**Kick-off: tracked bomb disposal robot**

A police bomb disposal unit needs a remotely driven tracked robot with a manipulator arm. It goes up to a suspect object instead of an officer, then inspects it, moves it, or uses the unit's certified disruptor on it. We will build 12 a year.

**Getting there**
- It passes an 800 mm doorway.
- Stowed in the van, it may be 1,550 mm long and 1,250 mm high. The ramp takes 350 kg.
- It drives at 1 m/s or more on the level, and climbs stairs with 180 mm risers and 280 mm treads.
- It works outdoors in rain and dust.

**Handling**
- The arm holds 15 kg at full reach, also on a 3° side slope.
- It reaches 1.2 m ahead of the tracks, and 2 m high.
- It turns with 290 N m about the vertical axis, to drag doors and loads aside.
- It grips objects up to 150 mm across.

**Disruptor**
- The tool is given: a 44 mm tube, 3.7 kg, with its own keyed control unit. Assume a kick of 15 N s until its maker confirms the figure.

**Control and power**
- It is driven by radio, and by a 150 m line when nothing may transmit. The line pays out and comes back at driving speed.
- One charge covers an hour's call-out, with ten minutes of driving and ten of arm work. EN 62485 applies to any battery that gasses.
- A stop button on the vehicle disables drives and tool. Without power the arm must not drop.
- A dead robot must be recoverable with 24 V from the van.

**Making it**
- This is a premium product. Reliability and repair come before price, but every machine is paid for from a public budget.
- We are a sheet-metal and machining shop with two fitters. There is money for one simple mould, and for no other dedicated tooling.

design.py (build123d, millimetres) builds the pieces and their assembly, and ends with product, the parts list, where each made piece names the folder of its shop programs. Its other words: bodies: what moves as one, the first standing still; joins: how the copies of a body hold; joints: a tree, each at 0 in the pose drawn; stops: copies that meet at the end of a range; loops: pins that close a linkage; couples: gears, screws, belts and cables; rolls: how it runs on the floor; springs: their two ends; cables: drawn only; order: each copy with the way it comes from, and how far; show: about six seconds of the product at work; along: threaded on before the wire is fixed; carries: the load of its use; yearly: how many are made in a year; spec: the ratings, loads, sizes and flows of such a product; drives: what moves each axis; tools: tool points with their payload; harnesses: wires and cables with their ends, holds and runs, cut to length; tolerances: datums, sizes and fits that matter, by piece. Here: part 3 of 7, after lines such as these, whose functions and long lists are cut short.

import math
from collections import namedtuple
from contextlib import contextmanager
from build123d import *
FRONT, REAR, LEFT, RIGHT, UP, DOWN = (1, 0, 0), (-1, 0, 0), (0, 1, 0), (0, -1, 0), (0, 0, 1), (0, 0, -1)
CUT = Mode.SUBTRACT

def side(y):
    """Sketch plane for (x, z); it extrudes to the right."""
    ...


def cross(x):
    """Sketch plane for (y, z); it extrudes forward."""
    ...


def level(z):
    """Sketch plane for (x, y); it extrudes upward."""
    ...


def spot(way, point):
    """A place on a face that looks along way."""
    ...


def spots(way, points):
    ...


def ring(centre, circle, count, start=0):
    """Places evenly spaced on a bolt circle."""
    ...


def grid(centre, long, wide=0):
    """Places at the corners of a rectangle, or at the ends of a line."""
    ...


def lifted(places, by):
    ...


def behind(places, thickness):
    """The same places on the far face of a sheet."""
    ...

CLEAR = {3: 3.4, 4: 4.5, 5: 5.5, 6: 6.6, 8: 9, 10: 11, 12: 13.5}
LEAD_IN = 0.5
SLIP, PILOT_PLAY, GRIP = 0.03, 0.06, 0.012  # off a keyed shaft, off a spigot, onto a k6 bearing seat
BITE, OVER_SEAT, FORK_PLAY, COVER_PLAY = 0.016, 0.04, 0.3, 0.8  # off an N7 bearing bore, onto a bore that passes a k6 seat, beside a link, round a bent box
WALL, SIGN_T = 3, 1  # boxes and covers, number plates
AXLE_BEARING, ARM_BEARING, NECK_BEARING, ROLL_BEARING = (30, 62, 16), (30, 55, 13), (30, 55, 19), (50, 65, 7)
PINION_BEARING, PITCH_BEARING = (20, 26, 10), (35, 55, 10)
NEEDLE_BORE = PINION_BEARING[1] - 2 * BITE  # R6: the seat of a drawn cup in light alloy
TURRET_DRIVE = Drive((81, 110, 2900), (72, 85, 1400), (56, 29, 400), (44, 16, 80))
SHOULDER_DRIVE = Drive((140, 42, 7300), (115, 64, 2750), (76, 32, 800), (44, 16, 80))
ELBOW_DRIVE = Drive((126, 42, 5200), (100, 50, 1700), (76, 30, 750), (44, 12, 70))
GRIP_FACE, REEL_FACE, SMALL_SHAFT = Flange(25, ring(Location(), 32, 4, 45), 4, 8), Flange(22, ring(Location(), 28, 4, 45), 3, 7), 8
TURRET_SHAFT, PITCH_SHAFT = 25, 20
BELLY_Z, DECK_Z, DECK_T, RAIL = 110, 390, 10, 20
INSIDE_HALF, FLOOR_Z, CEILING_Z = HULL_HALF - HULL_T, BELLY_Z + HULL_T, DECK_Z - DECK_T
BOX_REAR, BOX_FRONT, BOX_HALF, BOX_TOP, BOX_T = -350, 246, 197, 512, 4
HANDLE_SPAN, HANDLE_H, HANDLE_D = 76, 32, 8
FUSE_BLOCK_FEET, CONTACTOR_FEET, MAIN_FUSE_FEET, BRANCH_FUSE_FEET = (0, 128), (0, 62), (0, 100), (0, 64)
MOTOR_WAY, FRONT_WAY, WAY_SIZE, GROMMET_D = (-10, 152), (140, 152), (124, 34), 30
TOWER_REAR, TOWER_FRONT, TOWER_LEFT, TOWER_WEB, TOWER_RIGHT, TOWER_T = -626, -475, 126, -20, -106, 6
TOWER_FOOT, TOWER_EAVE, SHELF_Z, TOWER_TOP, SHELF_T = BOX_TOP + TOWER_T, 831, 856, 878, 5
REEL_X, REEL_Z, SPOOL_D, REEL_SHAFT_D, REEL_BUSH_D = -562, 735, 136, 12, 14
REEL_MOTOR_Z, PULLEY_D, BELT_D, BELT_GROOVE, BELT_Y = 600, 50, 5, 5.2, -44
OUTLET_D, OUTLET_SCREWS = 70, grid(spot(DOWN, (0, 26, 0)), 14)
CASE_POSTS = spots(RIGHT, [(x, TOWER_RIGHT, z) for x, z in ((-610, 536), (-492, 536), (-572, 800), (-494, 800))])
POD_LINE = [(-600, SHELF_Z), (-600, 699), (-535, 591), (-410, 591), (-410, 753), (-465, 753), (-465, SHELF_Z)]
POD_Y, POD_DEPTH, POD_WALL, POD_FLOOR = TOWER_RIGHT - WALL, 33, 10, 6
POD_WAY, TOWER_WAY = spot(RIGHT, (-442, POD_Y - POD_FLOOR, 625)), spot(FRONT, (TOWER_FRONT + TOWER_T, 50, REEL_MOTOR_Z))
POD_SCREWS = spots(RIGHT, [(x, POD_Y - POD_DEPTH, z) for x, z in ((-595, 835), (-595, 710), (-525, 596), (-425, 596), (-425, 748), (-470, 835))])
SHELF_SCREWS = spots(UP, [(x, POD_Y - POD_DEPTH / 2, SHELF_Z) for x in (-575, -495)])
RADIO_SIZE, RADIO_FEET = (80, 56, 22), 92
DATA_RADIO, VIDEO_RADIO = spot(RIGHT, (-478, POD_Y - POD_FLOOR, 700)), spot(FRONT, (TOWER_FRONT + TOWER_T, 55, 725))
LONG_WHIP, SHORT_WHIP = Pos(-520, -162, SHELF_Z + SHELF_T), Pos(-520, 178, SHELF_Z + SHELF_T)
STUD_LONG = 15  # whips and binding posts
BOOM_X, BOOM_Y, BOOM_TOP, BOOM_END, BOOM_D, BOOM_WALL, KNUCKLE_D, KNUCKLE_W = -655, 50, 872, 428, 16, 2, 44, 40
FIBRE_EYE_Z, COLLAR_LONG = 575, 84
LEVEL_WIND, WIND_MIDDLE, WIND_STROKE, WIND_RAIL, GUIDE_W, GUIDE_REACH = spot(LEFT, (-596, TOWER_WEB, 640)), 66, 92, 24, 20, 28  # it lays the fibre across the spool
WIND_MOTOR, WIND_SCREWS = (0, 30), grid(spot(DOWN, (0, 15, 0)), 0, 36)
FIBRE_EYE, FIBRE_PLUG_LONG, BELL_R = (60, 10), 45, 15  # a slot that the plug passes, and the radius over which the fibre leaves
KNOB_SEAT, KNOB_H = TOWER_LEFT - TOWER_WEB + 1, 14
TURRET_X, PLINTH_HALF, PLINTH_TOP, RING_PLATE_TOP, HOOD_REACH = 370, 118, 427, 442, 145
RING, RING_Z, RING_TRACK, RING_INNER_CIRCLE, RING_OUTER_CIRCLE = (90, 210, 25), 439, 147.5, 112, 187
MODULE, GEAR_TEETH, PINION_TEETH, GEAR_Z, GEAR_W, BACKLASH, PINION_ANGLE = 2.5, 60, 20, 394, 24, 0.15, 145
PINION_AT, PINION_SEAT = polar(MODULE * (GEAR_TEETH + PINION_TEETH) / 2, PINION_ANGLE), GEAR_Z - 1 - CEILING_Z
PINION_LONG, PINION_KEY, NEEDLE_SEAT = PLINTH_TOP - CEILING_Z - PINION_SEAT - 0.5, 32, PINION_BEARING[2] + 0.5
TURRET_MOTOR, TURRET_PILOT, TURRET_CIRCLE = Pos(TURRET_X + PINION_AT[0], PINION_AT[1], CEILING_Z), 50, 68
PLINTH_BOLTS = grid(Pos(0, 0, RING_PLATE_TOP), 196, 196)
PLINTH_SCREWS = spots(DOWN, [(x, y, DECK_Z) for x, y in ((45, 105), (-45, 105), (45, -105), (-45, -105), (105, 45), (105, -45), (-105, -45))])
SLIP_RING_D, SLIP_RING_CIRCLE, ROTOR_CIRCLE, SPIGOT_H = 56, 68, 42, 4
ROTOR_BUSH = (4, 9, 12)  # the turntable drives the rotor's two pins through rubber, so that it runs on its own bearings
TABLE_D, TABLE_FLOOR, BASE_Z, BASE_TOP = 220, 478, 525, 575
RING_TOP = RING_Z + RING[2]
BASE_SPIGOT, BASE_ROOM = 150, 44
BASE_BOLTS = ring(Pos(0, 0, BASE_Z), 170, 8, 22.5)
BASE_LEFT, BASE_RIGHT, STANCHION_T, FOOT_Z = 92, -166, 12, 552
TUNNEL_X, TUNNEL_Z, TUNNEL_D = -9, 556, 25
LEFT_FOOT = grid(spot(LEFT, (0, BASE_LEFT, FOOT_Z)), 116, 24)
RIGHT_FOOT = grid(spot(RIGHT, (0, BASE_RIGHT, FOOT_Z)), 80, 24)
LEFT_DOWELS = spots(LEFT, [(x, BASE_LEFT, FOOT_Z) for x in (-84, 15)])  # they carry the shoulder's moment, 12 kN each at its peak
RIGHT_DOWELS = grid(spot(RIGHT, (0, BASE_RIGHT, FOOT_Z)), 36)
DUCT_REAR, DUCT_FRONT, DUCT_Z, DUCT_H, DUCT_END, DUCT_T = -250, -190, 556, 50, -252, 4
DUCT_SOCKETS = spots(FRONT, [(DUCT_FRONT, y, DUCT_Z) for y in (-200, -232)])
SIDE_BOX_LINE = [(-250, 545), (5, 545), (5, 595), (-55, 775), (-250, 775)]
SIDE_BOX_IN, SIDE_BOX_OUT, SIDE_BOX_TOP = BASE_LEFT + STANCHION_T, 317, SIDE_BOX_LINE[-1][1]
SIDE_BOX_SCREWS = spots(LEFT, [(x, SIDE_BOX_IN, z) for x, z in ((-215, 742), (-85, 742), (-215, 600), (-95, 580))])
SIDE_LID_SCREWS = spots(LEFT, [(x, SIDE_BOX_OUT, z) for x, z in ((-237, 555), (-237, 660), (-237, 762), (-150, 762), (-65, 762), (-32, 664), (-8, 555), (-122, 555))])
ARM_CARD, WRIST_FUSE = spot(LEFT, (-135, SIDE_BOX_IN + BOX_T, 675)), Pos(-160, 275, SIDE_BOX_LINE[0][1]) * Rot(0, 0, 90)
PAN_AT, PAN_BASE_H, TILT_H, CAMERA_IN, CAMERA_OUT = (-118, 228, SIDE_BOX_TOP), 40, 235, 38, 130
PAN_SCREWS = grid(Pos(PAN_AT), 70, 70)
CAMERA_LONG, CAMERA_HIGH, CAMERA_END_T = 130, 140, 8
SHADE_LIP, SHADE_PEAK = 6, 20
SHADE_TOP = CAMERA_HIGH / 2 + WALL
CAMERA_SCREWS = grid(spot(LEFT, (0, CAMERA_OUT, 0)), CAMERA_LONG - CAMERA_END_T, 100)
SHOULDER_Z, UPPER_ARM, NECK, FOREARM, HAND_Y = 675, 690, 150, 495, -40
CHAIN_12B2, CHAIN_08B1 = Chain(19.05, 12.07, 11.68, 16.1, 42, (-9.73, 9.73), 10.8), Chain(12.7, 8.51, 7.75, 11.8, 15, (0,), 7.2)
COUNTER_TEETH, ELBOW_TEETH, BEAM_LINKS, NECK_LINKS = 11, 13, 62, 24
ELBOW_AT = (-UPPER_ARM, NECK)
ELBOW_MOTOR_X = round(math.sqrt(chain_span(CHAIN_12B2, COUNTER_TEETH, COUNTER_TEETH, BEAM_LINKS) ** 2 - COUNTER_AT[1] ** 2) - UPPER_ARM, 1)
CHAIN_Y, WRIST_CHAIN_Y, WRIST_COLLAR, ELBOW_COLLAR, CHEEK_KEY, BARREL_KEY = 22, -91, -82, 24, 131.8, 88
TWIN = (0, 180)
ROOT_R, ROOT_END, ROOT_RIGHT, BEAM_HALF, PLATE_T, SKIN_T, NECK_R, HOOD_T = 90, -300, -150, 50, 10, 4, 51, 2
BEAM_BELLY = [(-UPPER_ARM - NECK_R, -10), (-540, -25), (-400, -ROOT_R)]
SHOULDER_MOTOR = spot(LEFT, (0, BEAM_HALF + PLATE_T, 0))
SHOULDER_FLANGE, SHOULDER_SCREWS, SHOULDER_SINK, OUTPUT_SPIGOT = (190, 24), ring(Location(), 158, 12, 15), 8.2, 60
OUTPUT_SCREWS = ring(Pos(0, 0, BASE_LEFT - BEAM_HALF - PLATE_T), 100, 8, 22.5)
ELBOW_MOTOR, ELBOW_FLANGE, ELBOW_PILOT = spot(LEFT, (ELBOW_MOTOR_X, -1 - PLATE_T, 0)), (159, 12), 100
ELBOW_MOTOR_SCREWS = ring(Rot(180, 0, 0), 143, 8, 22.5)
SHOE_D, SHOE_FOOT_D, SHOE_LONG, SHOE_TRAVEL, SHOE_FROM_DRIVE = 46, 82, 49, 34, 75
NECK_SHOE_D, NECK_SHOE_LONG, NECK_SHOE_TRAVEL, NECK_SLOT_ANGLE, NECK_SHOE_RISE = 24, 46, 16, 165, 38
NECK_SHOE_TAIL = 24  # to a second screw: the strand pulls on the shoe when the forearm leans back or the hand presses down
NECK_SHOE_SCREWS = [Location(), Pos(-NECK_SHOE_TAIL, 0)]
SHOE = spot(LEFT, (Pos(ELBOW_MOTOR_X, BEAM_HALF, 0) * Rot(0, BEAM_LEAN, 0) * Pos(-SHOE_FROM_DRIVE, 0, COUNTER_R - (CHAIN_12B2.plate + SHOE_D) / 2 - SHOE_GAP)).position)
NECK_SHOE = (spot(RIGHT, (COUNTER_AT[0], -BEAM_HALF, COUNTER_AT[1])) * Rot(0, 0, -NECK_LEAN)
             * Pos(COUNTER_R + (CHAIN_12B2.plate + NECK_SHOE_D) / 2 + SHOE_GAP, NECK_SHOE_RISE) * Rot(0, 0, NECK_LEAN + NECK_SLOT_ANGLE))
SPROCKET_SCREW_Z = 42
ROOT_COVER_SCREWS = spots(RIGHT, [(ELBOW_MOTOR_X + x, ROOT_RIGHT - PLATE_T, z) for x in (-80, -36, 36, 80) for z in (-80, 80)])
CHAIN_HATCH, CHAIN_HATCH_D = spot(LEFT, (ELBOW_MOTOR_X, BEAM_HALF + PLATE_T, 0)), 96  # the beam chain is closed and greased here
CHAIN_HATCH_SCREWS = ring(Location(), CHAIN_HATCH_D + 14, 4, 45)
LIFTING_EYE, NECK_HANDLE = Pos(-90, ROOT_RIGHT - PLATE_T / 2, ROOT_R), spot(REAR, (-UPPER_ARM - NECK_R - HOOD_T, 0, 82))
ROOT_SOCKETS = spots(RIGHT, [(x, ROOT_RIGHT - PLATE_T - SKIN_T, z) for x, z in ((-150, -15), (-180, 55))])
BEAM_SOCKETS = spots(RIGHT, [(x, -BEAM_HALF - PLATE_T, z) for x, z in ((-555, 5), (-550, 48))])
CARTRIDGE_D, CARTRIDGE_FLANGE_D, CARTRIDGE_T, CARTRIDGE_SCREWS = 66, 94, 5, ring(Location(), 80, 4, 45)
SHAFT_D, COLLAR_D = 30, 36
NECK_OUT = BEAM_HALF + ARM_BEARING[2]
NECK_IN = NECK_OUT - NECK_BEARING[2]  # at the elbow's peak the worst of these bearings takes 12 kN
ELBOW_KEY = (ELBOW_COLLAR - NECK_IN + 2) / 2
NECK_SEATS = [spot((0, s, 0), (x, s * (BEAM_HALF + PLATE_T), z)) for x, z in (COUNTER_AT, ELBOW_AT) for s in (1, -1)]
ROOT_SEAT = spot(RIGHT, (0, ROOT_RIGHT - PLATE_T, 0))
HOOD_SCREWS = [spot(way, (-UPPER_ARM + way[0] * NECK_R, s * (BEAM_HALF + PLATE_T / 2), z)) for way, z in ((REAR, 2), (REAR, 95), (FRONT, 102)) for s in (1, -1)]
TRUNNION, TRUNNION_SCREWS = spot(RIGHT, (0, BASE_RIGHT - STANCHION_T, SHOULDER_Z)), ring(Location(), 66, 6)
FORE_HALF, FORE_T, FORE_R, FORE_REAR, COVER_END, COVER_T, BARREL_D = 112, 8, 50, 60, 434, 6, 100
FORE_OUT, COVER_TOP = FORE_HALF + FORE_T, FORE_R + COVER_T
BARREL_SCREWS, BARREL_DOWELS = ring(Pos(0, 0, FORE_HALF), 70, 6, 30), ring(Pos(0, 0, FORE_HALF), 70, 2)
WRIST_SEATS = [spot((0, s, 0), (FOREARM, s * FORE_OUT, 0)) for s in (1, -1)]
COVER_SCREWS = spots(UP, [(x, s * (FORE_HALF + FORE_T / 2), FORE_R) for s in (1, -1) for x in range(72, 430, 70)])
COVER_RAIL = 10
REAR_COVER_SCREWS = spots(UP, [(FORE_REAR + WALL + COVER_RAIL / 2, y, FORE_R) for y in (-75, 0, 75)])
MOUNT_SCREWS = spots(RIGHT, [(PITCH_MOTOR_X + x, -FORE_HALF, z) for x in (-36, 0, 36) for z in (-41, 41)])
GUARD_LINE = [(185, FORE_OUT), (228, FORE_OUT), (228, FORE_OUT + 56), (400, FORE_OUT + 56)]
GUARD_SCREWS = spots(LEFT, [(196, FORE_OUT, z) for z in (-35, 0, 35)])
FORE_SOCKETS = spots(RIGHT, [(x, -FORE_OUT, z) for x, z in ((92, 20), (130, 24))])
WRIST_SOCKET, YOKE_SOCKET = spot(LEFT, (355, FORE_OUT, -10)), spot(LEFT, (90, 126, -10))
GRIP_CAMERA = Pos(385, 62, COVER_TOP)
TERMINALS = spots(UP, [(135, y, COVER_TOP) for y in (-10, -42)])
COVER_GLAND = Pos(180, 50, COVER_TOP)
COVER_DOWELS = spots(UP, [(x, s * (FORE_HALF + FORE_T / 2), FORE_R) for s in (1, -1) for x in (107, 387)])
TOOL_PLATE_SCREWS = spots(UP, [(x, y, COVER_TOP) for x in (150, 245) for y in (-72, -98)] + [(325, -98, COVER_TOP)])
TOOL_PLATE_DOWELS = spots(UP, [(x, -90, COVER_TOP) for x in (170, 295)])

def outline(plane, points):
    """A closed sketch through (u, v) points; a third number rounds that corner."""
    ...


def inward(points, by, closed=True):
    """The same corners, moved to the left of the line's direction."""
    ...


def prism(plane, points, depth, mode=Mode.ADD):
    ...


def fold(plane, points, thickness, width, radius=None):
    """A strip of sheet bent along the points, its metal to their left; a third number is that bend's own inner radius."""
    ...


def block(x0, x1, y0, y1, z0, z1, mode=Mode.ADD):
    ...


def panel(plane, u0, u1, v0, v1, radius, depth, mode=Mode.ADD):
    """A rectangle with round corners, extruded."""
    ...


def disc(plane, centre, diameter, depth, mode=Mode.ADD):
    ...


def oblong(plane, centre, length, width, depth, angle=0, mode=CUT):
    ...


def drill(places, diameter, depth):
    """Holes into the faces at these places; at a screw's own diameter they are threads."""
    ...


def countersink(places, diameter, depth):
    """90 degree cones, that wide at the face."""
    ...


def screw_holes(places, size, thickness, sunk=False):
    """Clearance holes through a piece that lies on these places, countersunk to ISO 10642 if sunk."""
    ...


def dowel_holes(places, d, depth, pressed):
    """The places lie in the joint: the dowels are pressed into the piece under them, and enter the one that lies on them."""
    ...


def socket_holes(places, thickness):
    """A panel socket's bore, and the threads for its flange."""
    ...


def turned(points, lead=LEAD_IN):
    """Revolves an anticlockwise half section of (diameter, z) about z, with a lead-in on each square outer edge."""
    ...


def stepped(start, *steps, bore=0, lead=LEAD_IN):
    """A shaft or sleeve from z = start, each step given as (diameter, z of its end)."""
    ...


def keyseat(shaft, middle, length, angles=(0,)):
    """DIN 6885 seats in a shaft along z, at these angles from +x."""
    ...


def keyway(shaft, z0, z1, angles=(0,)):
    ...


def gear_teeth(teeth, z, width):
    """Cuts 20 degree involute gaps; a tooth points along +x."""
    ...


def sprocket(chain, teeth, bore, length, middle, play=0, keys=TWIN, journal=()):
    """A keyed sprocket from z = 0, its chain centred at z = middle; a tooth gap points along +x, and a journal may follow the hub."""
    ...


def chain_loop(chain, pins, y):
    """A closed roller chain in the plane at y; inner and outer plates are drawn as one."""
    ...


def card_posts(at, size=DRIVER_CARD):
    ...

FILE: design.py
def make_boom_tube():
    with BuildPart() as tube:
        stepped(BOOM_END + 18, (BOOM_D, BOOM_TOP - KNUCKLE_D / 2 + 10), bore=BOOM_D - 2 * BOOM_WALL, lead=0)
        oblong(cross(0), (0, FIBRE_EYE_Z), FIBRE_EYE[0] + 4, FIBRE_EYE[1] + 1, BOOM_D, 90)
    return tube.part


def make_boom_collar():
    """It stiffens the tube round its slot, and gives the fibre smooth edges to run in over."""
    with BuildPart() as collar:
        stepped(-COLLAR_LONG / 2, (BOOM_D + 6, COLLAR_LONG / 2), bore=BOOM_D + 0.25)
        oblong(cross(0), (0, 0), *FIBRE_EYE, BOOM_D, 90)
    return collar.part


def make_fibre_plug():
    """Its rubber collar parks it in the throat of the bell."""
    with BuildPart() as plug:
        stepped(0, (9, 13), (BOOM_D - 2 * BOOM_WALL + 0.3, 18), (6, FIBRE_PLUG_LONG))
    return plug.part


def make_fibre_bell():
    throat = BOOM_D - 2 * BOOM_WALL
    with BuildPart() as bell:
        revolve(outline(Plane.XZ, [(throat / 2, 0, BELL_R), (22, 0), (22, 18), (12, 30), (BOOM_D / 2 + 0.05, 30), (BOOM_D / 2 + 0.05, 18), (throat / 2, 18)]), Axis.Z)
    return bell.part


def make_left_shelf():
    with BuildPart() as shelf:
        prism(level(SHELF_Z), [(-590, 105), (TOWER_FRONT, 105), (TOWER_FRONT, 215, 30), (-590, 215, 50)], SHELF_T)
        drill([SHORT_WHIP], CLEAR[10], SHELF_T)
    return shelf.part


def make_right_shelf():
    with BuildPart() as shelf:
        prism(level(SHELF_Z), [(-600, POD_Y), (-600, -165, 30), (-540, -220, 30), (-465, -220, 12), (-465, POD_Y)], SHELF_T)
        drill([LONG_WHIP], CLEAR[10], SHELF_T)
        screw_holes(SHELF_SCREWS, 4, SHELF_T)
    return shelf.part


def make_whip(length):
    with BuildPart() as whip:
        stepped(-STUD_LONG, (10, 0), (18, 8), (12, 50), (5, length - 8), (7, length))
    return whip.part


def make_radio_pod():
    with BuildPart() as pod:
        prism(side(POD_Y), [(*p, 8 if k == 5 else 3) for k, p in enumerate(POD_LINE)], POD_DEPTH)
        prism(side(POD_Y - POD_FLOOR), [(*p, 8) for p in inward(POD_LINE, POD_WALL)], POD_DEPTH, CUT)
        drill(POD_SCREWS, 4, 10)
        drill(SHELF_SCREWS, 4, POD_WALL)
        drill(grid(DATA_RADIO, RADIO_FEET), 4, POD_FLOOR)
        screw_holes(lifted(CASE_POSTS[2:], WALL), 5, POD_FLOOR)
        drill([POD_WAY], GROMMET_D, POD_FLOOR)
    return pod.part


def make_pod_lid():
    with BuildPart() as lid:
        prism(side(POD_Y - POD_DEPTH), [(*p, 8 if k == 5 else 3) for k, p in enumerate(POD_LINE)], HOOD_T)
        screw_holes(POD_SCREWS, 4, HOOD_T)
        drill([DATA_RADIO * Pos(10, 15, POD_DEPTH)], 13, POD_DEPTH)
    return lid.part


def make_radio():
    long, wide, high = RADIO_SIZE
    with BuildPart() as radio:
        panel(level(0), -long / 2 - 11, long / 2 + 11, -wide / 2, wide / 2, 4, 5)
        panel(level(5), -long / 2, long / 2, -wide / 2, wide / 2, 3, high - 5)
        disc(level(high), (10, 15), 6.4, 12)  # SMA socket
        screw_holes(grid(Location(), RADIO_FEET), 4, 5)
    return radio.part


def make_fibre_spool():
    """z runs to the left from the tower's web."""
    turns = [(SPOOL_D - 6 - 2 * (k % 2), 18 + 4 * k) for k in range(25)]
    with BuildPart() as spool:
        turned([(REEL_SHAFT_D + 0.1, 1.2), (28, 1.2), (28, 14), (SPOOL_D, 14), (SPOOL_D, 18), *turns, (SPOOL_D, 114), (SPOOL_D, 118), (28, 118), (28, 138.8), (REEL_SHAFT_D + 0.1, 138.8)], 0)
        drill([spot(REAR, (-14, 0, 128))], 5, 10)
    return spool.part


def make_spool_outlet():
    """The fixed side of the spool's slip ring."""
    with BuildPart() as outlet:
        stepped(1.5, (OUTLET_D, 9), bore=28.2)
        panel(level(0), -13, 13, 19, 32, 2, 2)
        drill(OUTLET_SCREWS, 4, 8)
    return outlet.part


def make_level_wind():
    """A closed lead screw slide with its motor folded under it; z runs to the left from the tower's web, and y downward."""
    half, start, end = WIND_RAIL / 2, WIND_MIDDLE - (WIND_STROKE + GUIDE_W) / 2, WIND_MIDDLE + (WIND_STROKE + GUIDE_W) / 2
    with BuildPart() as slide:
        panel(level(0), -half - 2, half + 2, -half - 2, WIND_MOTOR[1] + half, 4, start)
        panel(level(start), -half, half, -half, half, 2, end - start)
        panel(level(end), -half - 2, half + 2, -half - 2, half + 2, 4, 8)
        disc(level(start), WIND_MOTOR, 22, 70)
        drill(WIND_SCREWS, 4, 8)
    return slide.part


def make_fibre_guide():
    """The slide's carriage, with a flared eye that the fibre is slipped into sideways."""
    half, eye = WIND_RAIL / 2, [spot((0, s, 0), (-GUIDE_REACH, 5 * s, 0)) for s in (1, -1)]
    with BuildPart() as guide:
        panel(level(-GUIDE_W / 2), -half - 4, half + 4, -half - 4, half + 4, 4, GUIDE_W)
        block(-GUIDE_REACH - 8, -half, -5, 5, -8, 8)
        panel(level(-GUIDE_W / 2), -half - 0.05, half + 0.05, -half - 0.05, half + 0.05, 2, GUIDE_W, CUT)
        drill(eye, 4, 10)
        countersink(eye, 10, 3)
        block(-GUIDE_REACH - 8, -GUIDE_REACH, -5, 5, -0.9, 0.9, CUT)
    return guide.part


def make_reel_shaft():
    with BuildPart() as shaft:
        stepped(BELT_Y - TOWER_WEB - 6, (SMALL_SHAFT - SLIP, BELT_Y - TOWER_WEB + 17), (REEL_SHAFT_D, KNOB_SEAT + KNOB_H))
        block(-REEL_SHAFT_D, 1 - REEL_SHAFT_D / 2, -6, 6, 123, 133, CUT)
        block(-REEL_SHAFT_D, 1 - REEL_SHAFT_D / 2, -6, 6, KNOB_SEAT + 3, KNOB_SEAT + KNOB_H - 3, CUT)
        block(-SMALL_SHAFT, 1 - SMALL_SHAFT / 2, -4, 4, BELT_Y - TOWER_WEB + 7, BELT_Y - TOWER_WEB + 15, CUT)
    return shaft.part


KNOB_SCREW = spot(REAR, (-13, 0, KNOB_SEAT + KNOB_H / 2))


def make_reel_knob():
    with BuildPart() as knob:
        stepped(KNOB_SEAT, (32, KNOB_SEAT + KNOB_H), bore=REEL_SHAFT_D + 0.05, lead=1)
        with Locations(*ring(Pos(0, 0, KNOB_SEAT + KNOB_H / 2), 36, 8, 22.5)):
            Cylinder(3.5, KNOB_H, mode=CUT)
        drill(lifted([KNOB_SCREW], 3), 5, 12)
    return knob.part


def make_reel_bush():
    with BuildPart() as bush:
        stepped(-TOWER_T, (REEL_BUSH_D + 0.05, 0), (20, 1), bore=REEL_SHAFT_D + 0.12, lead=0)
    return bush.part


def make_pulley():
    root = PULLEY_D - BELT_D
    with BuildPart() as pulley:
        stepped(-5, (PULLEY_D + 4, -BELT_GROOVE / 2), (root, BELT_GROOVE / 2), (PULLEY_D + 4, 5), (22, 17), bore=SMALL_SHAFT)
        drill([spot(REAR, (-11, 0, 11))], 5, 9)
    return pulley.part


def make_reel_belt():
    with BuildPart() as belt:
        with BuildSketch(mode=Mode.PRIVATE) as loop:
            SlotCenterToCenter(REEL_Z - REEL_MOTOR_Z, PULLEY_D, rotation=90)
        with BuildSketch(Plane.XZ):
            with Locations((PULLEY_D / 2, 0)):
                Circle(BELT_D / 2)
        sweep(path=loop.sketch.wire())
    return belt.part


# Turret: z is the height above the floor

def make_plinth():
    with BuildPart() as plinth:
        panel(level(DECK_Z), -PLINTH_HALF, PLINTH_HALF, -PLINTH_HALF, PLINTH_HALF, 10, PLINTH_TOP - DECK_Z)
        drill([Pos(0, 0, PLINTH_TOP)], 200, PLINTH_TOP - DECK_Z)
        drill([Pos(*PINION_AT, PLINTH_TOP)], 60, PLINTH_TOP - DECK_Z)
        drill(PLINTH_BOLTS, 12, RING_PLATE_TOP - DECK_Z)
        drill(PLINTH_SCREWS, 10, PLINTH_TOP - DECK_Z)
    return plinth.part


def make_ring_plate():
    top, under = Pos(0, 0, RING_PLATE_TOP), spot(DOWN, (*PINION_AT, PLINTH_TOP))
    with BuildPart() as plate:
        panel(level(PLINTH_TOP), -PLINTH_HALF, HOOD_REACH, -PLINTH_HALF, PLINTH_HALF, 10, RING_PLATE_TOP - PLINTH_TOP)
        drill([top], RING[1] + 0.1, RING_PLATE_TOP - RING_Z)
        countersink([top], RING[1] + 0.1 + 2 * LEAD_IN, LEAD_IN)
        drill([top], 160, 15)
        drill([under], NEEDLE_BORE, NEEDLE_SEAT)
        countersink([under], NEEDLE_BORE + 2 * LEAD_IN, LEAD_IN)
        drill(ring(top, RING_OUTER_CIRCLE, 12, 10), 8, 15)
        drill(PLINTH_BOLTS, CLEAR[12], 15)
    return plate.part


def make_slewing_outer_ring():
    gap, middle = RING_TRACK + 0.5, RING[2] / 2
    with BuildPart() as race:
        turned([(gap, 0), (RING[1], 0), (RING[1], RING[2]), (gap, RING[2]), (gap, middle + 7), (gap + 14, middle), (gap, middle - 7)])
        with Locations(*ring(Pos(0, 0, RING[2]), RING_OUTER_CIRCLE, 12, 10)):
            CounterBoreHole(CLEAR[8] / 2, 7, 8.6)
    return race.part


def make_slewing_inner_ring():
    gap, middle = RING_TRACK - 0.5, RING[2] / 2
    with BuildPart() as race:
        turned([(RING[0], 0), (gap, 0), (gap, middle - 7.3), (gap + 14.6, middle), (gap, middle + 7.3), (gap, RING[2]), (RING[0], RING[2])])
        drill(ring(Pos(0, 0, RING[2]), RING_INNER_CIRCLE, 12), 8, RING[2])
    return race.part


GEAR_SCREWS = ring(Pos(0, 0, RING_Z) * Rot(180, 0, 0), RING_INNER_CIRCLE, 6)


def make_slew_gear():
    with BuildPart() as gear:
        stepped(GEAR_Z, (MODULE * (GEAR_TEETH + 2), GEAR_Z + GEAR_W), (132, RING_Z), (RING[0] - PILOT_PLAY, RING_Z + SPIGOT_H), bore=78)
        screw_holes(GEAR_SCREWS, 8, RING_Z - GEAR_Z)
        drill(lifted(GEAR_SCREWS, RING_Z - GEAR_Z), 15, 10)
        gear_teeth(GEAR_TEETH, GEAR_Z, GEAR_W)
    return gear.part


def make_slew_pinion():
    with BuildPart() as pinion:
        stepped(0, (MODULE * (PINION_TEETH + 2), GEAR_W + 2), (42, PINION_LONG), bore=TURRET_SHAFT)
        keyway(TURRET_SHAFT, 0, PINION_LONG, TWIN)
        gear_teeth(PINION_TEETH, 0, GEAR_W + 2)
    return pinion.part


def make_turret_gearhead():
    with BuildPart() as head:
        stepped(-TURRET_DRIVE.gear[1], (TURRET_DRIVE.gear[0], 0), (TURRET_PILOT, 5))
        drill([Pos(0, 0, 5)], 30.1, 35.1)
        drill(ring(Location(), TURRET_CIRCLE, 4, 10), 6, 12)
    return head.part


def make_turret_output():
    """Its tip runs in a needle bearing in the ring plate, which takes half of the 6.7 kN on the teeth."""
    end = PINION_SEAT + PINION_LONG
    with BuildPart() as shaft:
        stepped(-30, (30, PINION_SEAT), (TURRET_SHAFT - SLIP, end), (PINION_BEARING[0] - SLIP, end + PINION_BEARING[2]))
        keyseat(TURRET_SHAFT, PINION_SEAT + PINION_LONG / 2, PINION_KEY, TWIN)
    return shaft.part


def make_slip_ring_stator():
    with BuildPart() as stator:
        stepped(CEILING_Z - 4, (80, CEILING_Z), (SLIP_RING_D, RING_Z + 6))
        drill([Pos(0, 0, RING_Z + 6)], 30.1, 50.1)
        drill(ring(Pos(0, 0, CEILING_Z), SLIP_RING_CIRCLE, 3), CLEAR[4], 4)
    return stator.part


def make_slip_ring_rotor():
    top = RING_TOP - SPIGOT_H - 1
    with BuildPart() as rotor:
        stepped(RING_Z - 44, (30, RING_Z + 6.5), (ROTOR_CIRCLE + 10, top))
        for s in (1, -1):
            disc(level(top), (s * ROTOR_CIRCLE / 2, 0), ROTOR_BUSH[0], TABLE_FLOOR - top)
    return rotor.part

def make_turntable():
    skirt, spigot, floor = RING_PLATE_TOP + 2, RING[0] - PILOT_PLAY, Pos(0, 0, TABLE_FLOOR)
    with BuildPart() as table:
        turned([(26, RING_TOP - SPIGOT_H), (spigot, RING_TOP - SPIGOT_H), (spigot, RING_TOP), (134, RING_TOP), (134, RING_TOP + 2), (TABLE_D - 6, RING_TOP + 2), (TABLE_D - 6, TABLE_FLOOR),
                (TABLE_D, TABLE_FLOOR), (TABLE_D, BASE_Z), (BASE_SPIGOT - PILOT_PLAY, BASE_Z), (BASE_SPIGOT - PILOT_PLAY, BASE_Z + 3), (140, BASE_Z + 3), (140, TABLE_FLOOR), (26, TABLE_FLOOR)])
        drill(ring(floor, RING_INNER_CIRCLE, 12), CLEAR[8], TABLE_FLOOR - skirt)
        drill(ring(floor, ROTOR_CIRCLE, 2), ROTOR_BUSH[1], TABLE_FLOOR - skirt)
        drill(BASE_BOLTS, 10, 24)
    return table.part


def make_ring_skirt():
    with BuildPart() as skirt:
        stepped(RING_PLATE_TOP + 1, (TABLE_D, TABLE_FLOOR), bore=TABLE_D - 5.9)
    return skirt.part


def make_arm_base():
    under = spot(DOWN, (0, 0, BASE_Z))
    with BuildPart() as base:
        half = [(108, 40, 30), (108, -40, 30), (58, BASE_RIGHT)]
        prism(level(BASE_Z), [(-98, BASE_LEFT), (72, BASE_LEFT), *half, *[(-p[0], *p[1:]) for p in half[::-1]]], BASE_TOP - BASE_Z)
        drill([under], BASE_SPIGOT, SPIGOT_H)
        countersink([under], BASE_SPIGOT + 2 * LEAD_IN, LEAD_IN)
        drill([under], 130, BASE_ROOM)
        panel(level(BASE_Z), -26, 26, BASE_RIGHT + 22, -100, 10, BASE_ROOM, CUT)
        screw_holes(BASE_BOLTS, 10, BASE_TOP - BASE_Z)
        drill(lifted(BASE_BOLTS, BASE_TOP - BASE_Z), 18, 18)
        drill(LEFT_FOOT + RIGHT_FOOT, 10, 23)
        dowel_holes(LEFT_DOWELS + RIGHT_DOWELS, 12, 14, pressed=True)
        drill([spot(LEFT, (TUNNEL_X, BASE_LEFT, TUNNEL_Z))], TUNNEL_D, 45)
    return base.part


def make_left_stanchion():
    output = spot(LEFT, (0, BEAM_HALF + PLATE_T, SHOULDER_Z))
    with BuildPart() as plate:
        prism(side(SIDE_BOX_IN), [(DUCT_REAR - 6, BASE_Z + 1, 4), (80, BASE_Z + 1, 4), (80, SHOULDER_Z + 70, 70), (-55, SIDE_BOX_TOP), (DUCT_REAR - 6, SIDE_BOX_TOP, 4)], STANCHION_T)
        disc(side(SIDE_BOX_IN), (0, SHOULDER_Z), OUTPUT_SPIGOT + 0.3, STANCHION_T, CUT)
        screw_holes([output * p for p in OUTPUT_SCREWS] + LEFT_FOOT, 10, STANCHION_T, sunk=True)
        dowel_holes(LEFT_DOWELS, 12, STANCHION_T, pressed=False)
        side_box_ways(SIDE_BOX_IN, STANCHION_T)
        drill(SIDE_BOX_SCREWS, 6, STANCHION_T)
    return plate.part


def side_box_ways(y, depth):
    """Cable ways from the arm base and into the duct, both above the side box's floor."""
    sill = SIDE_BOX_LINE[0][1] + 3
    oblong(side(y), (TUNNEL_X - 5, sill + 11), 26, 22, depth)
    panel(side(y), DUCT_REAR + 8, DUCT_FRONT - 6, sill, DUCT_Z + 20, 6, depth, CUT)


def make_right_stanchion():
    with BuildPart() as plate:
        prism(side(BASE_RIGHT), [(-58, BASE_Z + 1, 4), (58, BASE_Z + 1, 4), (58, SHOULDER_Z + 58, 57), (-58, SHOULDER_Z + 58, 57)], STANCHION_T)
        screw_holes(RIGHT_FOOT, 10, STANCHION_T, sunk=True)
        dowel_holes(RIGHT_DOWELS, 12, STANCHION_T, pressed=False)
        drill([TRUNNION], COLLAR_D + 0.4, STANCHION_T)
        drill([TRUNNION * p for p in TRUNNION_SCREWS], 6, STANCHION_T)
    return plate.part


def make_trunnion():
    """It slides into the root bearing, whose inner ring stands still under its load and floats along the axis."""
    seat = BASE_RIGHT - STANCHION_T - ROOT_RIGHT
    with BuildPart() as pin:
        stepped(seat - 1, (SHAFT_D - GRIP, seat + ARM_BEARING[2] + 0.5), (COLLAR_D, 0), (88, 6))
        screw_holes(TRUNNION_SCREWS, 6, 6, sunk=True)
    return pin.part


def make_cable_duct():
    with BuildPart() as duct:
        for inset, mode in ((0, Mode.ADD), (DUCT_T, CUT)):
            panel(side(BASE_LEFT), DUCT_REAR + inset, DUCT_FRONT - inset, DUCT_Z - DUCT_H / 2 + inset, DUCT_Z + DUCT_H / 2 - inset, 2 * DUCT_T - inset, BASE_LEFT - DUCT_END, mode)
        socket_holes(DUCT_SOCKETS, DUCT_T)
    return duct.part


def make_duct_cap():
    with BuildPart() as cap:
        ribs = [(y, 1.5, DUCT_T - 0.3, Mode.ADD) for y in (3.5, 6.5)]
        for y, depth, inset, mode in ((0, WALL, 0, Mode.ADD), (8, 8, DUCT_T + 0.5, Mode.ADD), *ribs, (8, 8, DUCT_T + 3, CUT)):
            panel(side(DUCT_END + y), DUCT_REAR + inset, DUCT_FRONT - inset, DUCT_Z - DUCT_H / 2 + inset, DUCT_Z + DUCT_H / 2 - inset, 2 * DUCT_T - inset, depth, mode)
    return cap.part


def side_box_inside():
    wall = inward(SIDE_BOX_LINE[1:] + SIDE_BOX_LINE[:1], WALL, closed=False)
    return [wall[0], *[(*p, 1.5 * WALL) for p in wall[1:3]], *wall[3:]]


def make_side_box_hood():
    with BuildPart() as hood:
        fold(side(SIDE_BOX_OUT), SIDE_BOX_LINE[1:], WALL, SIDE_BOX_OUT - SIDE_BOX_IN)
        drill(PAN_SCREWS, CLEAR[5], WALL)
        drill([Pos(PAN_AT)], 26, WALL)
    return hood.part


def make_mast_pad():
    """Stiffens the roof under the mast, and takes its screws."""
    with BuildPart() as pad:
        panel(level(SIDE_BOX_TOP - WALL - TOWER_T), PAN_AT[0] - 52, PAN_AT[0] + 52, SIDE_BOX_IN + 10, SIDE_BOX_OUT - 12, 6, TOWER_T)
        drill(PAN_SCREWS, 5, WALL + TOWER_T)
        drill([Pos(PAN_AT)], 26, WALL + TOWER_T)
    return pad.part


def make_side_box_end():
    rear, z = SIDE_BOX_LINE[0]
    with BuildPart() as wall:
        block(rear, rear + WALL, SIDE_BOX_IN, SIDE_BOX_OUT, z, SIDE_BOX_TOP - WALL)
    return wall.part


def make_side_box_floor():
    (rear, z), (front, _) = SIDE_BOX_LINE[:2]
    with BuildPart() as floor:
        panel(level(z - BOX_T), rear - 6, front + 6, SIDE_BOX_IN, SIDE_BOX_OUT + 8, 3, BOX_T)
        drill(grid(WRIST_FUSE, *BRANCH_FUSE_FEET), 4, BOX_T)
    return floor.part


def make_side_box_back():
    with BuildPart() as back:
        prism(side(SIDE_BOX_IN + BOX_T), side_box_inside(), BOX_T)
        side_box_ways(SIDE_BOX_IN + BOX_T, BOX_T)
        screw_holes(SIDE_BOX_SCREWS, 6, BOX_T)
        drill(card_posts(ARM_CARD), 3, BOX_T)
    return back.part


def make_side_box_frame():
    with BuildPart() as frame:
        prism(side(SIDE_BOX_OUT), side_box_inside(), TOWER_T)
        prism(side(SIDE_BOX_OUT), [(*p, 6) for p in inward(SIDE_BOX_LINE, 21)], TOWER_T, CUT)
        drill(SIDE_LID_SCREWS, 4, TOWER_T)
    return frame.part


def make_side_box_lid():
    with BuildPart() as lid:
        prism(side(SIDE_BOX_OUT + HOOD_T), [(*p, 7) for p in inward(SIDE_BOX_LINE, 0.5)], HOOD_T)
        screw_holes(SIDE_LID_SCREWS, 4, HOOD_T)
    return lid.part


# Mast camera

def make_pan_base():
    with BuildPart() as base:
        panel(level(0), -43, 43, -43, 43, 8, 6)
        stepped(6, (74, PAN_BASE_H))
        drill([Pos(0, 0, PAN_BASE_H)], 40.1, 25.1)
        screw_holes(grid(Location(), 70, 70), 5, 6)
    return base.part


def make_pan_column():
    with BuildPart() as column:
        stepped(PAN_BASE_H - 25, (40, PAN_BASE_H + 0.5), (66, PAN_BASE_H + 25), (50, TILT_H - 60))
        prism(side(30), [(-35, TILT_H - 70, 6), (35, TILT_H - 70, 6), (35, TILT_H + 35, 34), (-35, TILT_H + 35, 34)], 60)
        disc(side(-30), (0, TILT_H), 50, 4)
        drill([spot(LEFT, (0, 30, TILT_H))], 30.1, 25.1)
    return column.part


TILT_FLANGE = spot(LEFT, (0, CAMERA_IN, 0))


def make_tilt_flange():
    with BuildPart() as flange:
        stepped(-33, (30, -7.5), (64, 0))
        drill(ring(Location(), 50, 4, 45), 4, 7.5)
    return flange.part


def make_camera_case():
    half = CAMERA_HIGH / 2
    with BuildPart() as case:
        fold(cross(-CAMERA_LONG / 2), [(CAMERA_OUT, half), (CAMERA_IN, half), (CAMERA_IN, -half), (CAMERA_OUT, -half)], WALL, CAMERA_LONG + 8)
        screw_holes(ring(TILT_FLANGE, 50, 4, 45), 4, WALL)
        drill(lifted([TILT_FLANGE], WALL), 22, WALL)
        screw_holes(ZOOM_SCREWS + LAMP_SCREWS, 4, WALL)
        drill([Pos(LAMP_LEAD_X, ZOOM_Y, half)], LAMP_WAY_D, WALL)
        drill(CASE_BLANKS, 4, WALL)
    return case.part


def make_camera_shade():
    with BuildPart() as shade:
        panel(level(CAMERA_HIGH / 2), -CAMERA_LONG / 2 - SHADE_LIP, CAMERA_LONG / 2 + SHADE_PEAK, CAMERA_IN - 2, CAMERA_OUT + SHADE_LIP, 4, WALL)
        screw_holes(lifted(LAMP_SCREWS, WALL), 4, WALL)
        drill([Pos(LAMP_LEAD_X, ZOOM_Y, SHADE_TOP)], LAMP_WAY_D, WALL)
    return shade.part


ZOOM_Y = 96
ZOOM_SCREWS = grid(spot(DOWN, (15, ZOOM_Y, WALL - CAMERA_HIGH / 2)), 40)
LAMP_SCREWS = grid(spot(UP, (42, ZOOM_Y, CAMERA_HIGH / 2 - WALL)), 14)
LAMP_LEAD_X, LAMP_WAY_D = 22, 13
LAMP_FEET = behind(lifted(LAMP_SCREWS, 2 * WALL), 0)
CASE_BLANKS = spots(RIGHT, [(x, CAMERA_IN, 48) for x in (-32, 32)])  # blanking screws in holes for accessories


def camera_end(x):
    half = CAMERA_HIGH / 2 - WALL
    prism(cross(x), [(CAMERA_OUT, half), (CAMERA_IN + WALL, half, 1.5 * WALL), (CAMERA_IN + WALL, -half, 1.5 * WALL), (CAMERA_OUT, -half)], CAMERA_END_T)
    drill(CAMERA_SCREWS, 4, 10)


def make_camera_back():
    with BuildPart() as back:
        camera_end(-CAMERA_LONG / 2)
    return back.part


def make_camera_front():
    with BuildPart() as front:
        camera_end(CAMERA_LONG / 2 - CAMERA_END_T)
        drill([spot(FRONT, (CAMERA_LONG / 2, ZOOM_Y, -15))], 44, CAMERA_END_T)
    return front.part


def make_camera_window():
    with BuildPart() as pane:
        disc(level(0), (0, 0), 58, 3)
    return pane.part


def make_camera_lid():
    with BuildPart() as lid:
        prism(side(CAMERA_OUT + HOOD_T), [(x, s * CAMERA_HIGH / 2, 3) for x, s in ((-CAMERA_LONG / 2 - 2, -1), (CAMERA_LONG / 2 + 8, -1), (CAMERA_LONG / 2 + 8, 1), (-CAMERA_LONG / 2 - 2, 1))], HOOD_T)
        screw_holes(CAMERA_SCREWS, 4, HOOD_T)
    return lid.part


def make_zoom_camera():
    with BuildPart() as camera:
        panel(cross(-20), ZOOM_Y - 25, ZOOM_Y + 25, WALL - CAMERA_HIGH / 2, 10, 3, 62)
        disc(cross(42), (ZOOM_Y, -15), 40, 13)
        drill(ZOOM_SCREWS, 4, 8)
    return camera.part


def make_spot_lamp():
    with BuildPart() as lamp:
        block(14, 56, ZOOM_Y - 8, ZOOM_Y + 8, SHADE_TOP, SHADE_TOP + 8)
        disc(cross(12), (ZOOM_Y, SHADE_TOP + 17), 26, 58)
        drill(LAMP_FEET, 4, 8)
    return lamp.part


# Upper arm: the shoulder axis is y, and the beam runs to -x

def beam_plate(y, front):
    """The L of beam and neck, with its seats."""
    x = -UPPER_ARM
    prism(side(y), [(front, ROOT_R), (x + NECK_R, ROOT_R), (x + NECK_R, NECK), (x - NECK_R, NECK), *BEAM_BELLY, (front, -ROOT_R)], PLATE_T)
    disc(side(y), ELBOW_AT, 2 * NECK_R, PLATE_T)
    cartridge_seats(NECK_SEATS, PLATE_T)
    drill(HOOD_SCREWS, 4, 10)


def cartridge_seats(seats, depth):
    """They are bored in line, and tapped, after welding."""
    drill(seats, CARTRIDGE_D, depth)
    drill([seat * p for seat in seats for p in CARTRIDGE_SCREWS], 5, depth)


def make_left_beam_plate():
    with BuildPart() as plate:
        beam_plate(BEAM_HALF + PLATE_T, 0)
        disc(side(BEAM_HALF + PLATE_T), (0, 0), SHOULDER_FLANGE[0] + 4, PLATE_T)
        drill([SHOULDER_MOTOR], SHOULDER_DRIVE.gear[0], PLATE_T)
        drill([SHOULDER_MOTOR * p for p in SHOULDER_SCREWS], 8, PLATE_T)
        drill([CHAIN_HATCH], CHAIN_HATCH_D, PLATE_T)
        drill([CHAIN_HATCH * p for p in CHAIN_HATCH_SCREWS], 4, PLATE_T)
        oblong(side(BEAM_HALF + PLATE_T), (SHOE.position.X, SHOE.position.Z + SHOE_TRAVEL / 2), SHOE_TRAVEL + CLEAR[10], CLEAR[10], PLATE_T, 90)
    return plate.part


def make_right_beam_plate():
    with BuildPart() as plate:
        beam_plate(-BEAM_HALF, ROOT_END + SKIN_T)
        block(ROOT_END, 0, -BEAM_HALF, ROOT_RIGHT, ROOT_R - SKIN_T, ROOT_R, CUT)
        block(ROOT_END, 0, -BEAM_HALF, ROOT_RIGHT, SKIN_T - ROOT_R, -ROOT_R, CUT)
        socket_holes(BEAM_SOCKETS, PLATE_T)
        oblong(Plane(NECK_SHOE), ((NECK_SHOE_TRAVEL - NECK_SHOE_TAIL) / 2, 0), NECK_SHOE_TRAVEL + NECK_SHOE_TAIL + CLEAR[10], CLEAR[10], PLATE_T)
    return plate.part


def rounded_end(plane, centre, radius, back, depth, mode=Mode.ADD):
    """A bar as high as a circle about centre, from that circle to u = back."""
    disc(plane, centre, 2 * radius, depth, mode)
    prism(plane, [(centre[0], centre[1] - radius), (centre[0], centre[1] + radius), (back, centre[1] + radius), (back, centre[1] - radius)], depth, mode)


def make_root_skin():
    with BuildPart() as skin:
        rounded_end(side(BEAM_HALF), (0, 0), ROOT_R, ROOT_END, BEAM_HALF - ROOT_RIGHT)
        rounded_end(side(BEAM_HALF), (0, 0), ROOT_R - SKIN_T, ROOT_END, BEAM_HALF - ROOT_RIGHT, CUT)
    return skin.part


def make_root_plate():
    with BuildPart() as plate:
        rounded_end(side(ROOT_RIGHT), (0, 0), ROOT_R, ROOT_END, PLATE_T)
        disc(side(ROOT_RIGHT), (ELBOW_MOTOR_X, 0), ELBOW_FLANGE[0] + 2, PLATE_T, CUT)
        cartridge_seats([ROOT_SEAT], PLATE_T)
        drill(ROOT_COVER_SCREWS, 5, PLATE_T)
        drill([LIFTING_EYE], 6, 16)
    return plate.part


def make_root_step():
    with BuildPart() as step_wall:
        block(ROOT_END, ROOT_END + SKIN_T, ROOT_RIGHT, -BEAM_HALF - PLATE_T, SKIN_T - ROOT_R, ROOT_R - SKIN_T)
    return step_wall.part


def make_root_bulkhead():
    with BuildPart() as wall:
        block(ROOT_END + 8, ELBOW_MOTOR_X + 90, -1 - PLATE_T, -1, SKIN_T - ROOT_R, ROOT_R - SKIN_T)
        disc(side(-1), (ELBOW_MOTOR_X, 0), ELBOW_PILOT, PLATE_T, CUT)
        drill([ELBOW_MOTOR * p for p in ELBOW_MOTOR_SCREWS], 8, PLATE_T)
    return wall.part


def make_root_cover():
    with BuildPart() as cover:
        panel(side(ROOT_RIGHT - PLATE_T), ELBOW_MOTOR_X - 88, ELBOW_MOTOR_X + 88, -88, 88, 6, SKIN_T)
        screw_holes(ROOT_COVER_SCREWS, 5, SKIN_T)
        socket_holes(ROOT_SOCKETS, SKIN_T)
    return cover.part


def make_chain_cover():
    with BuildPart() as cover:
        disc(level(0), (0, 0), CHAIN_HATCH_D + 28, HOOD_T)
        screw_holes(CHAIN_HATCH_SCREWS, 4, HOOD_T)
    return cover.part


def make_beam_top():
    with BuildPart() as strip:
        block(NECK_R - UPPER_ARM, ROOT_END, -BEAM_HALF, BEAM_HALF, ROOT_R - SKIN_T, ROOT_R)
    return strip.part


def make_beam_belly():
    with BuildPart() as strip:
        fold(side(BEAM_HALF), [*BEAM_BELLY, (ROOT_END, -ROOT_R)], SKIN_T, 2 * BEAM_HALF)
    return strip.part


def make_neck_hood():
    half, upright = BEAM_HALF + PLATE_T + CARTRIDGE_T, Plane((-UPPER_ARM, BEAM_HALF + PLATE_T + CARTRIDGE_T, 0), x_dir=UP, z_dir=RIGHT)
    with BuildPart() as hood:
        rounded_end(upright, (NECK, 0), NECK_R + HOOD_T, BEAM_BELLY[0][1], 2 * half)
        rounded_end(upright, (NECK, 0), NECK_R, BEAM_BELLY[0][1], 2 * half, CUT)
        block(-UPPER_ARM, 0, -half, half, -ROOT_R, ROOT_R + 0.5, CUT)
        screw_holes(HOOD_SCREWS, 4, HOOD_T)
        drill(grid(NECK_HANDLE, HANDLE_SPAN), CLEAR[4], HOOD_T)
    return hood.part


def flanged_cartridge(bearing):
    seat, lip, spigot = bearing[1] - BITE, ARM_BEARING[2] - PLATE_T, CARTRIDGE_D - PILOT_PLAY
    with BuildPart() as cartridge:
        turned([(seat, lip - bearing[2]), (spigot, lip - bearing[2]), (spigot, 0), (CARTRIDGE_FLANGE_D, 0), (CARTRIDGE_FLANGE_D, CARTRIDGE_T),
                (COLLAR_D + 4, CARTRIDGE_T), (COLLAR_D + 4, lip), (seat, lip)])
        screw_holes(CARTRIDGE_SCREWS, 5, CARTRIDGE_T, sunk=True)
    return cartridge.part


def make_bearing_cartridge():
    return flanged_cartridge(ARM_BEARING)


def make_neck_cartridge():
    return flanged_cartridge(NECK_BEARING)


def make_shoulder_reducer():
    with BuildPart() as case:
        stepped(-SHOULDER_DRIVE.gear[1], (SHOULDER_DRIVE.gear[0] - PILOT_PLAY, 0), SHOULDER_FLANGE, lead=1)
        drill([Pos(0, 0, SHOULDER_FLANGE[1])], 130.1, SHOULDER_FLANGE[1] + 0.1)
        screw_holes(SHOULDER_SCREWS, 8, SHOULDER_FLANGE[1])
        drill(lifted(SHOULDER_SCREWS, SHOULDER_FLANGE[1]), 14, SHOULDER_SINK)
    return case.part


def make_shoulder_output():
    face = OUTPUT_SCREWS[0].position.Z
    with BuildPart() as flange:
        stepped(0, (130, face), (OUTPUT_SPIGOT, face + 6), lead=1)
        drill(OUTPUT_SCREWS, 10, 20)
    return flange.part


def make_elbow_reducer():
    with BuildPart() as case:
        stepped(-ELBOW_DRIVE.gear[1], (ELBOW_DRIVE.gear[0], -ELBOW_FLANGE[1]), (ELBOW_FLANGE[0], 0), (ELBOW_PILOT - PILOT_PLAY, PLATE_T - 1), lead=1)
        drill([Pos(0, 0, PLATE_T)], 80.1, PLATE_T + 15.1)
        screw_holes(ELBOW_MOTOR_SCREWS, 8, ELBOW_FLANGE[1])
    return case.part


def make_elbow_output():
    with BuildPart() as shaft:
        stepped(-15, (80, PLATE_T + 1), (SHAFT_D - SLIP, PLATE_T + BEAM_HALF - 1))
        keyseat(SHAFT_D, PLATE_T + BEAM_HALF / 2, 45, TWIN)
    return shaft.part


def make_drive_sprocket():
    with BuildPart() as wheel:
        hub = sprocket(CHAIN_12B2, COUNTER_TEETH, SHAFT_D, BEAM_HALF - 3, CHAIN_Y)
        drill([spot(LEFT, (0, hub / 2, SPROCKET_SCREW_Z))], 6, 12)
    return wheel.part


def make_counter_sprocket():
    with BuildPart() as wheel:
        sprocket(CHAIN_12B2, COUNTER_TEETH, SHAFT_D, NECK_IN - 2, CHAIN_Y, OVER_SEAT)
    return wheel.part


def make_elbow_sprocket():
    with BuildPart() as wheel:
        sprocket(CHAIN_12B2, ELBOW_TEETH, SHAFT_D, ELBOW_COLLAR + NECK_IN - 2, ELBOW_COLLAR + CHAIN_Y, OVER_SEAT)
    return wheel.part


def make_chain_shoe():
    """It lifts the beam chain's upper strand by the edges of its plates, and its foot covers the slot."""
    with BuildPart() as shoe:
        stepped(-SHOE_LONG, (SHOE_D, -4), (SHOE_FOOT_D, 0))
        drill([Location()], 10, 20)
    return shoe.part


def make_neck_shoe():
    """It pushes the neck chain's front strand in between the sprockets."""
    with BuildPart() as shoe:
        oblong(level(-NECK_SHOE_LONG), (-NECK_SHOE_TAIL / 2, 0), NECK_SHOE_TAIL + NECK_SHOE_D, NECK_SHOE_D, NECK_SHOE_LONG, mode=Mode.ADD)
        drill(NECK_SHOE_SCREWS, 10, 24)
    return shoe.part


def make_slot_cover():
    with BuildPart() as cover:
        oblong(level(0), (-NECK_SHOE_TAIL / 2, 0), 2 * NECK_SHOE_TRAVEL + NECK_SHOE_TAIL + 16, NECK_SHOE_D, HOOD_T, mode=Mode.ADD)
        screw_holes(NECK_SHOE_SCREWS, 10, HOOD_T)
    return cover.part


def make_countershaft():
    end = NECK_OUT + 1
    with BuildPart() as shaft:
        stepped(-end, (SHAFT_D + GRIP, end))
        keyseat(SHAFT_D, 0, 80, TWIN)
    return shaft.part


def make_elbow_shaft():
    seat, end = NECK_OUT - 0.5, FORE_HALF - 0.5
    with BuildPart() as shaft:
        stepped(-end, (SHAFT_D - SLIP, -seat), (SHAFT_D + GRIP, ELBOW_COLLAR), (COLLAR_D, NECK_IN), (SHAFT_D + GRIP, seat), (SHAFT_D - SLIP, end))
        for z, length in ((-BARREL_KEY, 40), (ELBOW_KEY, 63), (BARREL_KEY, 40)):
            keyseat(SHAFT_D, z, length, TWIN)
    return shaft.part


def make_elbow_hub():
    """It is pushed in to let the forearm's fork pass, and its screws draw it out against the plate."""
    start = NECK_OUT + FORK_PLAY
    with BuildPart() as hub:
        stepped(start, (COLLAR_D, NECK_OUT + 3), (BARREL_D, FORE_HALF), bore=SHAFT_D)
        keyway(SHAFT_D, start, FORE_HALF, TWIN)
        drill(BARREL_SCREWS, 8, 18)
        dowel_holes(BARREL_DOWELS, 8, 14, pressed=True)
    return hub.part


def make_chain(chain, pins, y):
    with BuildPart() as loop:
        chain_loop(chain, pins, y)
    return loop.part


# Forearm: the elbow axis is y

def forearm_plate(s):
    outer = spot((0, s, 0), (0, 0, 0))
    oblong(side(max(s * FORE_OUT, s * FORE_HALF)), (FOREARM / 2, 0), FOREARM + 2 * FORE_R, 2 * FORE_R, FORE_T, mode=Mode.ADD)
    screw_holes([outer * p for p in BARREL_SCREWS], 8, FORE_T)
    dowel_holes([outer * p for p in BARREL_DOWELS], 8, FORE_T, pressed=False)
    cartridge_seats(WRIST_SEATS, FORE_T)
    drill(COVER_SCREWS, 4, 10)
    dowel_holes(COVER_DOWELS, 4, 12, pressed=True)


def make_left_forearm_plate():
    with BuildPart() as plate:
        forearm_plate(1)
        socket_holes([WRIST_SOCKET], FORE_T)
        drill(GUARD_SCREWS, 5, FORE_T)
    return plate.part


def make_right_forearm_plate():
    with BuildPart() as plate:
        forearm_plate(-1)
        socket_holes(FORE_SOCKETS, FORE_T)
        for p in MOUNT_SCREWS:  # slots tension the wrist chain
            oblong(side(-FORE_HALF), (p.position.X, p.position.Z), 9.8, 5.8, FORE_T)
    return plate.part


def make_plug_guard():
    with BuildPart() as guard:
        fold(level(-FORE_R), GUARD_LINE, WALL, 2 * FORE_R - 1)
        screw_holes(GUARD_SCREWS, 5, WALL)
    return guard.part


def make_guard_roof():
    (rear, out), (front, _) = GUARD_LINE[2:]
    with BuildPart() as roof:
        prism(level(FORE_R - 1 - WALL), [(rear, FORE_OUT), (front - 30, FORE_OUT), (front - 30, out), (rear, out, 1.5 * WALL)], WALL)
    return roof.part


WRIST_CARD = Pos(148, 40, WALL - FORE_R) * Rot(0, 0, 180)


def make_forearm_skin():
    """Rear wall, floor and rolled nose."""
    with BuildPart() as skin:
        rounded_end(side(FORE_HALF), (FOREARM, 0), FORE_R, COVER_END - 10, 2 * FORE_HALF)
        rounded_end(side(FORE_HALF), (FOREARM, 0), FORE_R - WALL, COVER_END - 10, 2 * FORE_HALF, CUT)
        fold(side(FORE_HALF), [(FORE_REAR, FORE_R), (FORE_REAR, -FORE_R), (COVER_END, -FORE_R)], WALL, 2 * FORE_HALF)
        drill(card_posts(WRIST_CARD), 3, WALL)
    return skin.part


def make_cover_rail():
    with BuildPart() as rail:
        block(FORE_REAR + WALL, FORE_REAR + WALL + COVER_RAIL, COVER_RAIL - FORE_HALF, FORE_HALF - COVER_RAIL, FORE_R - COVER_RAIL, FORE_R)
        drill(REAR_COVER_SCREWS, 4, COVER_RAIL)
    return rail.part


def make_forearm_cover():
    with BuildPart() as cover:
        panel(level(FORE_R), FORE_REAR, COVER_END, -FORE_OUT - 2, FORE_OUT + 2, 4, COVER_T)
        screw_holes(COVER_SCREWS, 4, COVER_T, sunk=True)
        screw_holes(REAR_COVER_SCREWS, 4, COVER_T)
        dowel_holes(COVER_DOWELS, 4, COVER_T, pressed=False)
        drill(TOOL_PLATE_SCREWS, 6, COVER_T)
        dowel_holes(TOOL_PLATE_DOWELS, 8, COVER_T, pressed=True)
        drill(grid(GRIP_CAMERA, 0, 30), CLEAR[4], COVER_T)
        drill([GRIP_CAMERA * Pos(-20, 0)], 14, COVER_T)
        drill(TERMINALS, CLEAR[8], COVER_T)
        socket_holes([COVER_GLAND], COVER_T)
    return cover.part
